**Kick-off: bellows suction cup, size 125**

Builders of sheet-handling robots need a cup that lifts oily body panels from uneven stacks. Several hang on one frame. We sell through dealers, who want one cup body in stock for two kinds of frame: our slide-in holder, and frames with G3/8 male connectors. We plan 5,000 a year.

**Work**
- Sealing edge 125 mm in diameter, the size dealers list.
- 30 kg per cup at rest. With a safety factor of about two, that means 587 N straight off. Sideways the cup has to hold 426 N. Both are at -0.6 bar.
- Flat panels, and domed ones down to 160 mm radius.
- Take up 25 mm of height difference between cups.
- Clear air passage 8 mm in diameter.

**Limits**
- Height 85 mm at most, relaxed, over everything.
- Mass 220 g at most, since the robot carries every cup on the frame.

**Surroundings**
- Drawing oil, -10 to 70 °C.
- Panels go on to the paint shop, so no silicone in the product or its making.

**The holder**
- A T-slot for 31.8 mm square plates, 4.8 mm high inside.
- The ledges that carry the plate are up to 8 mm thick and leave a gap of 23 mm.
- Vacuum comes through a hole of up to 12 mm in the slot's flat roof, on the cup's axis.
- The holder's own latch stops the plate from sliding out.
- A fitter changes cups by hand, without grease.

**Cost**
Works cost 25 euros at most, with tooling written off over three years. Dealers' margins leave no room above that. Processes and suppliers are open.

## Design

**What the load asks of a 125 mm circle**

At -0.6 bar a 125 mm circle gives 0.06 MPa × 12,270 mm² = 736 N. The brief wants 587 N, which is the force on a circle of 112 mm. So the seal may creep inward by only 6 to 7 mm on the radius before the cup falls short. The skirt therefore has to resist being drawn in, while the lip stays soft enough to follow a dome.

At rest 30 kg weighs 294 N. If the robot lifts at 1 g, the same 294 N is reached with 15 kg. Sideways, 426 N against 736 N of clamping needs a friction of at least 0.58, which is a lot on oil. The face needs edges that wipe and channels that drain.

**How many folds**

Taking up 25 mm calls for a bellows. I choose one full fold above a conical skirt, 1.5 folds in the trade's count. Another fold would add two cones of about 14.4 mm and a 5.4 mm rim, 34 mm in all. That makes the cup 113 mm high against a limit of 85. With one fold it stands 78.6 mm, including the seal that rises above the plate.

The fold is 100 mm across. Its underside stands 22 mm above the skirt and 21 mm above the skirt's ribs. Travel beyond that comes from flattening the skirt and the upper cone. Eight rubber supports under the roof end 37.7 mm above the lip's plane and stop the stroke. The crown of the tightest dome stands 12.7 mm higher than its rim, so supports at 32 mm would stop the cup there after less than 20 mm. For 25 mm they have to end at 25 + 12.7 = 37.7 mm, and the fold's cones are 14.4 and 19.4 mm high to make that room. The supports are 3 mm wide and 14.5 mm long, so a ring 25 mm in diameter ties them together against bending over. The ring ends 3 mm short of their tips, which leaves about 160 mm² for air.

**A bellows that must not cave in**

A heavy sheet pulls the bellows open while the vacuum presses on its walls. The upper cone is 4.5 mm thick to stay round. The returning cone is 3 mm, because it has to swing at every pick. An inside radius of 8 mm makes the fold's rim about 8 mm thick, a hoop that holds both cones round. With cones 5.7 mm lower in all, I estimate that the open bellows would stay round to about 440 N at -0.6 bar. These are up to 9% longer down the slope, which brings it to about 400 N. That is short of 587 N, so the fold needs a steel hoop, which isn't drawn yet. The estimate is still to be tested.

**Lip, tread and skirt**

Lip and tread do separate jobs. The lip is 1.5 mm thick and smooth. The tread begins 2.5 mm above it, so the lip touches first. Five rings of pads, 3.5 mm wide and 1.2 mm high, give the friction. Twenty-four radial drains of 1.8 mm cut through them. Together the drains have 24 × 1.8 × 1.2 = 52 mm², against 50 mm² for the 8 mm passage.

The tread lies on a 14° cone, and this angle is a compromise. A flatter cone thickens the skirt, which helps it against being drawn in. But a dome of 160 mm radius rises 9.2 mm between the lip and the inner edge of the last pads at 67 mm diameter, where the 14° cone has risen 8.4 mm. At 5° it would have risen only 4.6 mm, and the tread would hold the lip well off the panel. On top, a ring of 116 mm diameter and twelve ribs stiffen the skirt.

**Rubber for oil and paint**

Silicone would stand the temperatures, but the paint shop rules it out. Nitrile rubber stands drawing oil from -10 to 70 °C. I take it at 60 Shore A.

**One metal piece or two**

An insert with the square plate turned in one would save a thread and a seal. It loses twice. The mould's top plate has to shut on the insert's 30 mm flange, and it couldn't lift off past a 31.8 mm square unless it was split. It would also leave no port for the frames with G3/8 connectors. So the insert carries a G3/8 port, and the plate is an adapter screwed into it.

The two metal pieces come to about 18 cm³. That is 50 g in aluminium and 144 g in steel, and the extra 94 g would break the 220 g limit. Both are 6061-T6.

In the rubber, the insert ends in a disc of 48 × 6 mm. The rubber hooks over its upper face: 587 N on 1,030 mm² is 0.57 MPa. Six 4 mm holes let the rubber through as keys.

The spigot's weakest section is the adapter's seal relief, 14.6 mm outside and 9.5 mm inside. If 426 N acts at the lip, 71.7 mm below, with no help from the neighbouring cups, the moment is 30.5 N m. On a section modulus of 251 mm³ that gives 122 MPa, against a yield of about 240. Tightening to 15 N m adds about 47 MPa (4.5 kN on 96 mm²). The relief's corners are sharp and the load returns at every pick, so they need a radius, and the fatigue has to be worked out. The plate is only 2.4 mm thick under its seal groove, and carries the same moment out to the holder. That has to be tested.

**Fitting the holder**

The neck is 25 mm in diameter, too wide for the 23 mm gap, so it has two flats 22 mm apart. They also take a spanner. The flats must lie along the plate's edges, so both pieces are milled in time with their threads. The neck is 10 mm high, which leaves 2 mm under the thickest ledge.

The plate is 4.7 mm thick in the 4.8 mm slot. A face O-ring of 18.5 × 3 mm sits in a groove 2.3 mm deep and seals round the roof's hole. With the plate down on the ledges it is squeezed 19%. It takes only small errors, so the groove's floor and the plate's top are held to 0.03 mm each way. Since grease is out, this ring is soft, 50 Shore A.

Inside the port, a 14 × 1.5 mm O-ring is squeezed 18% between the relief and a 17 mm seat.

**Making 5,000 a year**

That is about 20 cups a working day, which one rubber mould can press. Rubber is cured straight on to the primed insert. The undercut between skirt and fold needs a split middle plate, here in four segments. The chamber inside needs a loose steel mandrel, about 84 mm across. The 62 mm throat stretches by 35% to strip off it.

The cost limit decides how the metal is made. A die for each piece would have to be paid off by 15,000 cups, and threads, seats and groove would still need cutting. Both pieces are turned from bar and milled. One mould serves both kinds of frame.

**Assembly and service**

1. Lay the two hoops, which aren't in the model yet, in the mould, and mould the bellows round them and on the insert.
2. Roll the small O-ring over a sleeve into the adapter's relief.
3. Wet the thread with anaerobic locker and screw the adapter home at 15 N m, with spanners on the square and the flats.
4. Press in the face O-ring.

The face ring can be picked out and changed. A spanner undoes the adapter. There are no cables or hoses, since the holder brings the vacuum. A worn bellows means a new bellows and insert, since the two are bonded.

**Check against the brief**

- Sealing edge 125 mm: met. The band round it measures 127.5 mm.
- 587 N straight off: missed by my estimate, which is 405 to 540 N on oiled sheet and 535 to 585 N on dry. The open bellows may also cave in above about 400 N. A pull test has to settle it. A steel hoop moulded into the skirt's 116 mm ring must stop the skirt from being drawn in, since a circle of that size gives 634 N, and a second hoop in the fold must keep the bellows round. Their wire has to be worked out against buckling, within the 22 g left under the mass limit.
- 30 kg at rest: carried, but with a factor of 1.4 at worst (400 / 294), not two, on dry sheet as on oiled, since the open bellows sets it. To be tested.
- 426 N sideways: to be tested, and at risk on oil. The spigot's plain section stays below yield, at about 170 MPa with the tightening, but its relief needs a radius, and its fatigue life isn't shown; the plate under its seal groove is to be tested too. If oiled sheet slips below 426 N, the tread needs more and narrower pads before release, for more wiping edges, though these will wear sooner.
- Domes of 160 mm radius: to be tested. The cup has to be pressed down before the lip closes.
- 25 mm of height: to be tested. On flat panels there are 37.7 mm to the supports, and on the tightest dome 37.7 - 12.7 = 25 mm. The part beyond 21 mm is to be tested, and so is the bellows' travel on the dome.
- 8 mm passage: met by the insert's bore. The drains match its area only until the load squeezes the pads.
- Height: met, 78.6 mm.
- Mass: met by estimate without the hoops, 198 g. With them it stays open until their wire is worked out.
- Oil and temperature: met by the choice of rubber.
- No silicone: met in the pieces. The moulder's release agent has to be controlled.
- Holder: the sizes fit as drawn. The flats pass the gap only within about 5° of the plate's edges, or 0.02 mm along the thread, so their timing has to be tried at 15 N m. The plate's width, now free by 0.3 mm each way, needs a closer tolerance. I estimate 50 to 90 N to push the plate in, to be tested by hand.
- G3/8 frames: the thread is there, from 4 to 14.1 mm deep. The port's mouth is opened to 18.1 mm for our own seal, and short connectors reach little thread below it, so both seal and grip with customers' connectors are to be tested.
- Cost: not costed. Bar work without dies and one shared mould serve it; the hoops add to it. All of these have to be summed against the 25 euros before release.

One question stays open. I estimate that the vacuum draws less than 10 kg of flat sheet fully up to the supports. Heavier sheet hangs on the open bellows and can swing, so panels that must be located or moved fast need more cups. Whether 30 kg on one cup may swing has to be asked of the buyer.

The hoops are still to be drawn, and hold up the release. No cup may carry 30 kg until samples with both hoops have held 587 N straight off and 426 N sideways on oiled sheet.

design.py (build123d, millimetres) builds the pieces and their assembly, and ends with product, the parts list, where each made piece names the folder of its shop programs. Its other words: bodies: what moves as one, the first standing still; joins: how the copies of a body hold; joints: a tree, each at 0 in the pose drawn; order: each copy with the way it comes from, and how far; show: about six seconds of the product at work; flexes: a piece that bends as the hinge; part_of: the larger machine; in_place: wound, tied or threaded where it sits; yearly: how many are made in a year; spec: the ratings, loads, sizes and flows of such a product; turn: leaves its place by turning; tools: tool points with their payload; tolerances: datums, sizes and fits that matter, by piece.

FILE: design.py
"""Bellows suction cup, size 125, 1.5 folds, with a square slide-in adapter."""

from math import cos, hypot, radians, sin, tan

from build123d import *


# Bellows, outside. Heights stand on the plane of the lip.
LIP_D = 125  # the sealing edge
BAND_D, BAND_H, BAND_R = 127.5, 3, 0.3  # the upright band round it
SKIRT_ANGLE = 26.5
LAND_D = 77.5  # a faint crease, inside which the skirt goes on at the ribs' slope
WAIST_D, WAIST_R = 64.5, 1.8  # where the land and the cone that returns from the fold would meet
FOLD_D, FOLD_Z, FOLD_H, FOLD_R = 100, 32.2, 5.4, 0.8
LEDGE_D, LEDGE_R = 97, 1.5  # where both cones meet the fold's rim, and the upper cone's blend
HINGE_R = 3  # the returning cone's blend, about which it swings at every pick
CONE_ANGLE = 42.4
BOSS_D, BOSS_Z, BOSS_R, BLEND_R = 54.5, 63.2, 1.5, 5
SEAM = 0.3  # the groove round the flange, where the mould bites on the insert
RING_D, RING_R = 116, 2.5
RIBS, RIB_W, RIB_R, RIB_ANGLE, RIB_L = 12, 4.8, 1.3, 20, 23
RIB_H = RING_R - 0.1  # the ribs run out just under the ring's crest
ROOT_R = 0.4  # blends ring and ribs into the skirt

# Bellows, inside
CONE_WALL, RETURN_WALL = 4.5, 3  # a thick upper cone that the vacuum doesn't cave in, and a supple returning one
COVER = 2.5  # rubber over and under the anchor disc
MOUTH_D = 12  # the roof's opening, where the mould shuts on the insert
THROAT_D = 62  # inside the waist; it stretches by less than half over the mould's mandrel
IN_WAIST_R, IN_ROOF_R, IN_LIP_R = 3, 3, 1
IN_FOLD_R = 8  # makes the fold a hoop that stays round when the load draws the bellows open
LIP_WALL, LIP_LEAN, LIP_ROOT_D = 1.5, 0.5, 118  # a thin, smooth lip that hangs from the ring and bends by itself
TREAD_D, TREAD_Z = 114, 2.5  # the tread's outer edge, so far over the lip that the lip touches first
SOLE_ANGLE = 14  # thickens the skirt against being drawn in; much flatter, and the tread holds the lip off R160 work
TREAD_RINGS, TREAD_PITCH, TREAD_W, TREAD_H = 5, 5, 3.5, 1.2  # friction pads whose edges wipe the oil off
DRAINS, DRAIN_W = 24, 1.8  # lead air and oil from the lip to the middle, together as wide as the passage
STROKE = 37.7  # from the lip to the supports that the sheet comes to lie on: 25, and 12.7 for the crown of R160 work
SUPPORTS, SUPPORT_W, SUPPORT_L, SUPPORT_PCD, DRAFT = 8, 3, 8, 25, 1  # ribs under the roof
BRACE_D, BRACE_GAP = SUPPORT_PCD, 3  # the ring that ties them; air passes under it

# Port: ISO 228 G3/8
THREAD_D, THREAD_PITCH, TAP_DRILL = 16.662, 1.337, 15.25  # 8 engaged, as in pipe fittings of this size

# Insert. Its flange's face is z = 0.
NECK_D, NECK_H, NECK_AF, NECK_ROOT_R = 25, 10, 22, 0.5  # for a 22 spanner
FLANGE_D = 30
DISC_D, DISC_H = 48, 6  # anchor in the rubber
KEY_HOLES, KEY_D, KEY_PCD = 6, 4, 39  # the rubber flows through them
PASSAGE_D = 8  # the nominal air passage
SEAT_D, SEAT_H = 17, 4  # the spigot's O-ring seals here
LEAD_H, LEAD_ANGLE = 1.5, 20  # the seat's lead-in: 18.1 at its mouth, for a ring of 17.8 at most
THREAD_DEPTH, PORT_DEPTH, DRILL_POINT = 14.1, 16.2, 140
SEAT_LEAD = LEAD_H * tan(radians(LEAD_ANGLE))
DISC_Z = -COVER - DISC_H
CHAMFER = 0.5

# Adapter: mates with the T-slot of a 1 1/4 inch square quick-change holder. The plate's underside is z = 0.
PLATE_W, PLATE_H, PLATE_CORNER = 31.8, 4.7, 1.5
BORE_D, SINK_D = 9.5, 12.5
GROOVE_ID, GROOVE_OD, GROOVE_LEAD = 19, 26, 0.3
GROOVE_DEPTH = 2.3
SEAL_TOL = 0.03  # each way, on the heights of the groove's floor and the plate's top, which set the ring's squeeze
SPIGOT_L, SPIGOT_LEAD, RELIEF_D = 12, 1, 14.6
COLLAR_H = LEAD_H  # between plate and relief; it keeps the O-ring below the seat's lead-in

# O-rings, bore and cord
FACE_RING = (18.5, 3)  # stretched 0.5 on its land; the holder's roof squeezes it 22%, or 19% with 0.1 of play
SPIGOT_RING = (14, 1.5)  # squeezed 18% between relief and seat

TILT = 15  # each way, at the waist
FOLD_SHUT = 22  # from the fold's rim down to the relaxed skirt
TURN = -45
PLATE_Z = BOSS_Z + NECK_H
HEIGHT = PLATE_Z + PLATE_H
ROOF_Z = BOSS_Z + DISC_Z - COVER
SKIRT_SLOPE, CONE_SLOPE = tan(radians(SKIRT_ANGLE)), tan(radians(CONE_ANGLE))
WAIST_Z = BAND_H + (BAND_D - LAND_D) / 2 * SKIRT_SLOPE + (LAND_D - WAIST_D) / 2 * tan(radians(RIB_ANGLE))


def skirt(r):
    """The point of the skirt's upper face at radius r."""
    return r, BAND_H + (BAND_D / 2 - r) * SKIRT_SLOPE


def under_lip(r):
    """The point of the lip's underside at radius r."""
    return r, skirt(r)[1] - LIP_WALL / cos(radians(SKIRT_ANGLE))


def sole(r, above=0):
    """The point at radius r of the tread's face, or so far above it."""
    return r, TREAD_Z + (TREAD_D / 2 - r) * tan(radians(SOLE_ANGLE)) + above


def crossing(a, slope_a, b, slope_b):
    """Where two cones meet, each given by a point and its slope."""
    r = (b[1] - a[1] + slope_a * a[0] - slope_b * b[0]) / (slope_a - slope_b)
    return r, a[1] + slope_a * (r - a[0])


def half_section(*corners):
    """A face to revolve about z, through corners (r, z) or (r, z, radius)."""
    with BuildSketch(Plane.XZ) as section:
        Polygon(*[corner[:2] for corner in corners], align=None)
        for r, z, radius in (corner for corner in corners if len(corner) == 3):
            fillet(section.vertices().sort_by_distance((r, z, 0))[0], radius)
    return section.sketch


def bellows_skin():
    """The rubber body as one solid: boss, cone, fold, waist, and the skirt with its ring and ribs."""
    fold_top = FOLD_Z + FOLD_H
    ring_r, ring_z = skirt(RING_D / 2)
    lean = radians(RIB_ANGLE)
    with BuildPart() as rib:
        with BuildSketch(Plane((ring_r, 0, ring_z), x_dir=(0, -1, 0), z_dir=(-cos(lean), 0, sin(lean)))):
            RectangleRounded(RIB_W, 2 * RIB_H, RIB_R)
        extrude(amount=RIB_L)
    outline = half_section(
        (0, 0), (BAND_D / 2, 0), (BAND_D / 2, BAND_H, BAND_R), skirt(LAND_D / 2),
        (WAIST_D / 2, WAIST_Z, WAIST_R),
        (LEDGE_D / 2, FOLD_Z, HINGE_R), (FOLD_D / 2, FOLD_Z), (FOLD_D / 2, fold_top, FOLD_R), (LEDGE_D / 2, fold_top, LEDGE_R),
        (BOSS_D / 2, fold_top + (LEDGE_D - BOSS_D) / 2 * CONE_SLOPE, BLEND_R), (BOSS_D / 2, BOSS_Z, BOSS_R), (0, BOSS_Z))
    with BuildPart() as skin:
        with BuildSketch(Plane.XZ):
            add(Plane.XZ.to_local_coords(outline))
            with Locations(Location((ring_r, ring_z), -90)):
                Circle(RING_R)
        revolve(axis=Axis.Z)
        with PolarLocations(0, RIBS):
            add(rib.part)
        on_skirt = skin.edges().filter_by(lambda edge: all(
            abs(p.Z - skirt(hypot(p.X, p.Y))[1]) < 1e-3 and LAND_D / 2 + 0.1 < hypot(p.X, p.Y) < ring_r + RING_R
            for p in (edge @ 0, edge @ 0.5, edge @ 1)))
        fillet(on_skirt, ROOT_R)
    return skin.part


def bellows_room():
    """The air inside the rubber, from the lip to the insert, round the tread and the supports."""
    return_slope = 2 * (FOLD_Z - WAIST_Z) / (LEDGE_D - WAIST_D)
    on_return = (LEDGE_D / 2, FOLD_Z + RETURN_WALL * (1 + return_slope**2) ** 0.5)
    on_cone = (LEDGE_D / 2, FOLD_Z + FOLD_H - CONE_WALL / cos(radians(CONE_ANGLE)))
    with BuildPart() as tread:
        for ring in range(TREAD_RINGS):
            outer = TREAD_D / 2 - ring * TREAD_PITCH
            inner = outer - TREAD_W
            revolve(half_section(sole(inner), sole(outer), sole(outer, 2 * TREAD_H), sole(inner, 2 * TREAD_H)), Axis.Z)
        with PolarLocations(LIP_D / 4, DRAINS):
            Box(LIP_D / 2, DRAIN_W, 2 * FOLD_Z, mode=Mode.SUBTRACT)
    with BuildPart() as room:
        revolve(half_section(
            (0, 0), (LIP_D / 2, 0), (*under_lip(LIP_D / 2 - LIP_LEAN), IN_LIP_R), (*under_lip(LIP_ROOT_D / 2), IN_LIP_R),
            sole(TREAD_D / 2, TREAD_H), (*sole(THROAT_D / 2, TREAD_H), IN_WAIST_R),
            (THROAT_D / 2, on_return[1] - (LEDGE_D - THROAT_D) / 2 * return_slope, IN_WAIST_R),
            (*crossing(on_return, return_slope, on_cone, -CONE_SLOPE), IN_FOLD_R),
            (*crossing(on_cone, -CONE_SLOPE, (0, ROOF_Z), 0), IN_ROOF_R),
            (MOUTH_D / 2 + CHAMFER, ROOF_Z), (MOUTH_D / 2, ROOF_Z + COVER), (0, ROOF_Z + COVER)), Axis.Z)
        add(tread.part, mode=Mode.SUBTRACT)
        with BuildSketch(Plane.XY.offset(STROKE)):
            with PolarLocations(SUPPORT_PCD / 2, SUPPORTS):
                SlotOverall(SUPPORT_L, SUPPORT_W)
        extrude(amount=ROOF_Z - STROKE, taper=-DRAFT, mode=Mode.SUBTRACT)
        tip_z = STROKE + BRACE_GAP
        root_w = SUPPORT_W + 2 * (ROOF_Z - tip_z) * tan(radians(DRAFT))
        revolve(half_section(
            ((BRACE_D - SUPPORT_W) / 2, tip_z), ((BRACE_D + SUPPORT_W) / 2, tip_z),
            ((BRACE_D + root_w) / 2, ROOF_Z), ((BRACE_D - root_w) / 2, ROOF_Z)), Axis.Z, mode=Mode.SUBTRACT)
    return room.part


def insert_outside():
    """The insert without its port: neck with flats, flange and keyed anchor disc."""
    with BuildPart() as insert:
        revolve(half_section(
            (0, 0), (NECK_D / 2, 0), (NECK_D / 2, NECK_H - CHAMFER), (NECK_D / 2 - CHAMFER, NECK_H), (0, NECK_H)), Axis.Z)
        Box(NECK_AF, FLANGE_D, 3 * NECK_H, mode=Mode.INTERSECT)
        revolve(half_section(
            (0, DISC_Z), (DISC_D / 2 - CHAMFER, DISC_Z), (DISC_D / 2, DISC_Z + CHAMFER),
            (DISC_D / 2, -COVER - CHAMFER), (DISC_D / 2 - CHAMFER, -COVER),
            (FLANGE_D / 2, -COVER), (FLANGE_D / 2, 0), (0, 0)), Axis.Z)
        flange = insert.faces().filter_by(Plane.XY).filter_by_position(Axis.Z, -0.1, 0.1)[0]
        fillet(flange.inner_wires()[0].edges(), NECK_ROOT_R)
        with PolarLocations(KEY_PCD / 2, KEY_HOLES):
            Hole(KEY_D / 2)
    return insert.part


def make_bellows():
    """Vulcanised on to the insert, whose origin it shares."""
    skin, room, insert = bellows_skin(), bellows_room(), insert_outside()
    with BuildPart() as bellows:
        with Locations((0, 0, -BOSS_Z)):
            add(skin)
            add(room, mode=Mode.SUBTRACT)
        add(insert, mode=Mode.SUBTRACT)
        chamfer(bellows.faces().sort_by(Axis.Z)[-1].inner_wires()[0].edges(), SEAM)
    return bellows.part


def make_insert():
    floor_z = NECK_H - PORT_DEPTH
    point_h = (TAP_DRILL - PASSAGE_D) / 2 / tan(radians(DRILL_POINT / 2))
    with BuildPart() as insert:
        add(insert_outside())
        revolve(half_section(
            (0, DISC_Z), (PASSAGE_D / 2 + CHAMFER, DISC_Z), (PASSAGE_D / 2, DISC_Z + CHAMFER),
            (PASSAGE_D / 2, floor_z - point_h), (TAP_DRILL / 2, floor_z),
            (TAP_DRILL / 2, NECK_H - THREAD_DEPTH), (THREAD_D / 2, NECK_H - THREAD_DEPTH),
            (THREAD_D / 2, NECK_H - SEAT_H), (SEAT_D / 2, NECK_H - SEAT_H),
            (SEAT_D / 2, NECK_H - LEAD_H), (SEAT_D / 2 + SEAT_LEAD, NECK_H), (0, NECK_H)), Axis.Z, mode=Mode.SUBTRACT)
    return insert.part


def make_adapter():
    groove_z = PLATE_H - GROOVE_DEPTH
    with BuildPart() as adapter:
        with BuildSketch() as plate:
            Rectangle(PLATE_W, PLATE_W)
            chamfer(plate.vertices(), PLATE_CORNER)
        extrude(amount=PLATE_H)
        chamfer(adapter.edges().filter_by(Plane.XY), CHAMFER)
        revolve(half_section(
            (0, -SPIGOT_L), (THREAD_D / 2 - SPIGOT_LEAD, -SPIGOT_L), (THREAD_D / 2, SPIGOT_LEAD - SPIGOT_L),
            (THREAD_D / 2, -SEAT_H), (RELIEF_D / 2, -SEAT_H), (RELIEF_D / 2, -COLLAR_H),
            (THREAD_D / 2, -COLLAR_H), (THREAD_D / 2, 0), (0, 0)), Axis.Z)
        revolve(half_section(
            (GROOVE_ID / 2, groove_z), (GROOVE_OD / 2, groove_z), (GROOVE_OD / 2, PLATE_H),
            (GROOVE_ID / 2 - GROOVE_LEAD, PLATE_H), (GROOVE_ID / 2, PLATE_H - GROOVE_LEAD)), Axis.Z, mode=Mode.SUBTRACT)
        with Locations((0, 0, PLATE_H)):
            CounterSinkHole(BORE_D / 2, SINK_D / 2, counter_sink_angle=90)
        chamfer(adapter.faces().sort_by(Axis.Z)[0].inner_wires()[0].edges(), CHAMFER)
    return adapter.part


def o_ring(bore, cord):
    with BuildPart() as ring:
        Torus((bore + cord) / 2, cord / 2)
    return ring.part


def make_face_o_ring():
    """As it sits, stretched over the groove's land."""
    return o_ring(GROOVE_ID, FACE_RING[1])


def make_spigot_o_ring():
    """At its free size, so it reaches into the relief that it presses on."""
    return o_ring(*SPIGOT_RING)


if __name__ == "__main__":
    assembly = Compound(children=[
        Location((0, 0, BOSS_Z), (0, 0, TURN)) * make_bellows(),  # Bellows-1
        Location((0, 0, BOSS_Z), (0, 0, TURN)) * make_insert(),  # Insert-1
        Location((0, 0, PLATE_Z), (0, 0, TURN)) * make_adapter(),  # Adapter-1
        Location((0, 0, PLATE_Z - (COLLAR_H + SEAT_H) / 2)) * make_spigot_o_ring(),  # Spigot O-ring-1
        Location((0, 0, HEIGHT - GROOVE_DEPTH + FACE_RING[1] / 2)) * make_face_o_ring(),  # Face O-ring-1
    ])

product = {
    "name": "Bellows suction cup 125 with slide-in adapter",
    "yearly": 5000,
    "pieces": {
        "Bellows": {"folder": "bellows", "material": "rubber NBR", "finish": "black rubber"},  # 60 Shore A
        "Insert": {"folder": "insert", "material": "aluminium 6061-T6", "finish": "aluminium", "threads": [
            {"male": False, "d": THREAD_D, "pitch": THREAD_PITCH, "from": [0, 0, NECK_H - SEAT_H], "to": [0, 0, NECK_H - THREAD_DEPTH]}]},
        "Adapter": {"folder": "adapter", "material": "aluminium 6061-T6", "finish": "aluminium", "threads": [
            {"male": True, "d": THREAD_D, "pitch": THREAD_PITCH, "from": [0, 0, -SEAT_H], "to": [0, 0, -SPIGOT_L]}]},
        "Spigot O-ring": {"bought": "ORING {}x{}".format(*SPIGOT_RING), "material": "rubber NBR", "finish": "black rubber"},  # 70 Shore A
        # 50 Shore A: the soft ring presses the holder's roof with about 50 N, so the plate slides in by hand, ungreased
        "Face O-ring": {"bought": "ORING {}x{}".format(*FACE_RING), "material": "rubber NBR", "finish": "black rubber"},
    },
    "bodies": {"lip": ["Bellows-1"], "head": ["Insert-1", "Adapter-1", "Spigot O-ring-1", "Face O-ring-1"]},
    "joins": [
        ["Bellows-1", "Insert-1", "overmould"],
        ["Adapter-1", "Insert-1", "glue"],  # anaerobic locker in the thread, which a spanner can undo
        ["Face O-ring-1", "Adapter-1", "press"],  # it holds by its own stretch, and is picked out to be changed
    ],
    "joints": [
        {"name": "bellows", "type": "turn-slide", "on": "lip", "moves": "head", "flexes": "Bellows-1",
         "at": [0, 0, WAIST_Z], "axis": [0, 0, -1], "about": [0, 1, 0], "range": {"slide": [0, STROKE], "turn": [-TILT, TILT]}},
    ],
    "tolerances": {"Adapter": {
        "general": "ISO 2768-mK", "datums": [[GROOVE_OD / 2, 0, 0], [0, -PLATE_W / 2, PLATE_H / 2], [PLATE_W / 2, 0, PLATE_H / 2]],
        "features": [{"at": [(GROOVE_ID + GROOVE_OD) / 4, 0, PLATE_H - GROOVE_DEPTH], "place": SEAL_TOL, "ra": 1.6},
                     {"at": [(GROOVE_OD + PLATE_W) / 4, 0, PLATE_H], "place": SEAL_TOL}]}},
    "order": [
        {"put": ["Insert-1"]},
        {"put": ["Bellows-1"], "in_place": "poured"},  # pressed round the insert and cured in the mould
        {"group": "adapter", "steps": [
            {"put": ["Adapter-1"]},
            {"put": ["Spigot O-ring-1"], "from": [0, 0, -1], "travel": SPIGOT_L + 2}]},  # over a sleeve on the thread
        {"put": ["@adapter"], "from": [0, 0, 1], "travel": SPIGOT_L + 2},  # screwed in to 15 N m, spanners on square and flats
        {"put": ["Face O-ring-1"], "from": [0, 0, 1], "travel": PLATE_H},
    ],
    "show": [
        {"move": {"bellows.turn": 10, "bellows.slide": 3}, "seconds": 1.2},
        {"move": {"bellows.turn": -10}, "seconds": 1.2},
        {"move": {"bellows.turn": 0, "bellows.slide": FOLD_SHUT}, "seconds": 1.2},
        {"move": {"bellows.slide": FOLD_SHUT}, "seconds": 0.6},
        {"move": {"bellows.slide": 0}, "seconds": 1.8},
    ],
    # At -0.6 bar less than 10 kg lie on the supports; heavier sheet hangs on the open bellows, which stays round under the payload.
    "part_of": "vacuum gripper of a sheet-handling robot",
    "tools": [{"on": "Bellows-1", "at": [0, 0, 0], "payload_kg": 30}],
    "spec": {
        "size": [BAND_D, BAND_D, HEIGHT - GROOVE_DEPTH + FACE_RING[1]],
        "grams": 198,
        "flows": [{"of": "air", "bar": -0.6, "in": [0, 0, BAND_H], "out": [0, 0, PLATE_Z + 2], "bore": PASSAGE_D}],
        "loads": [{"on": "Adapter-1", "newtons": 587, "way": [0, 0, 1]}, {"on": "Adapter-1", "newtons": 426, "way": [1, 0, 0]}],
    },
}
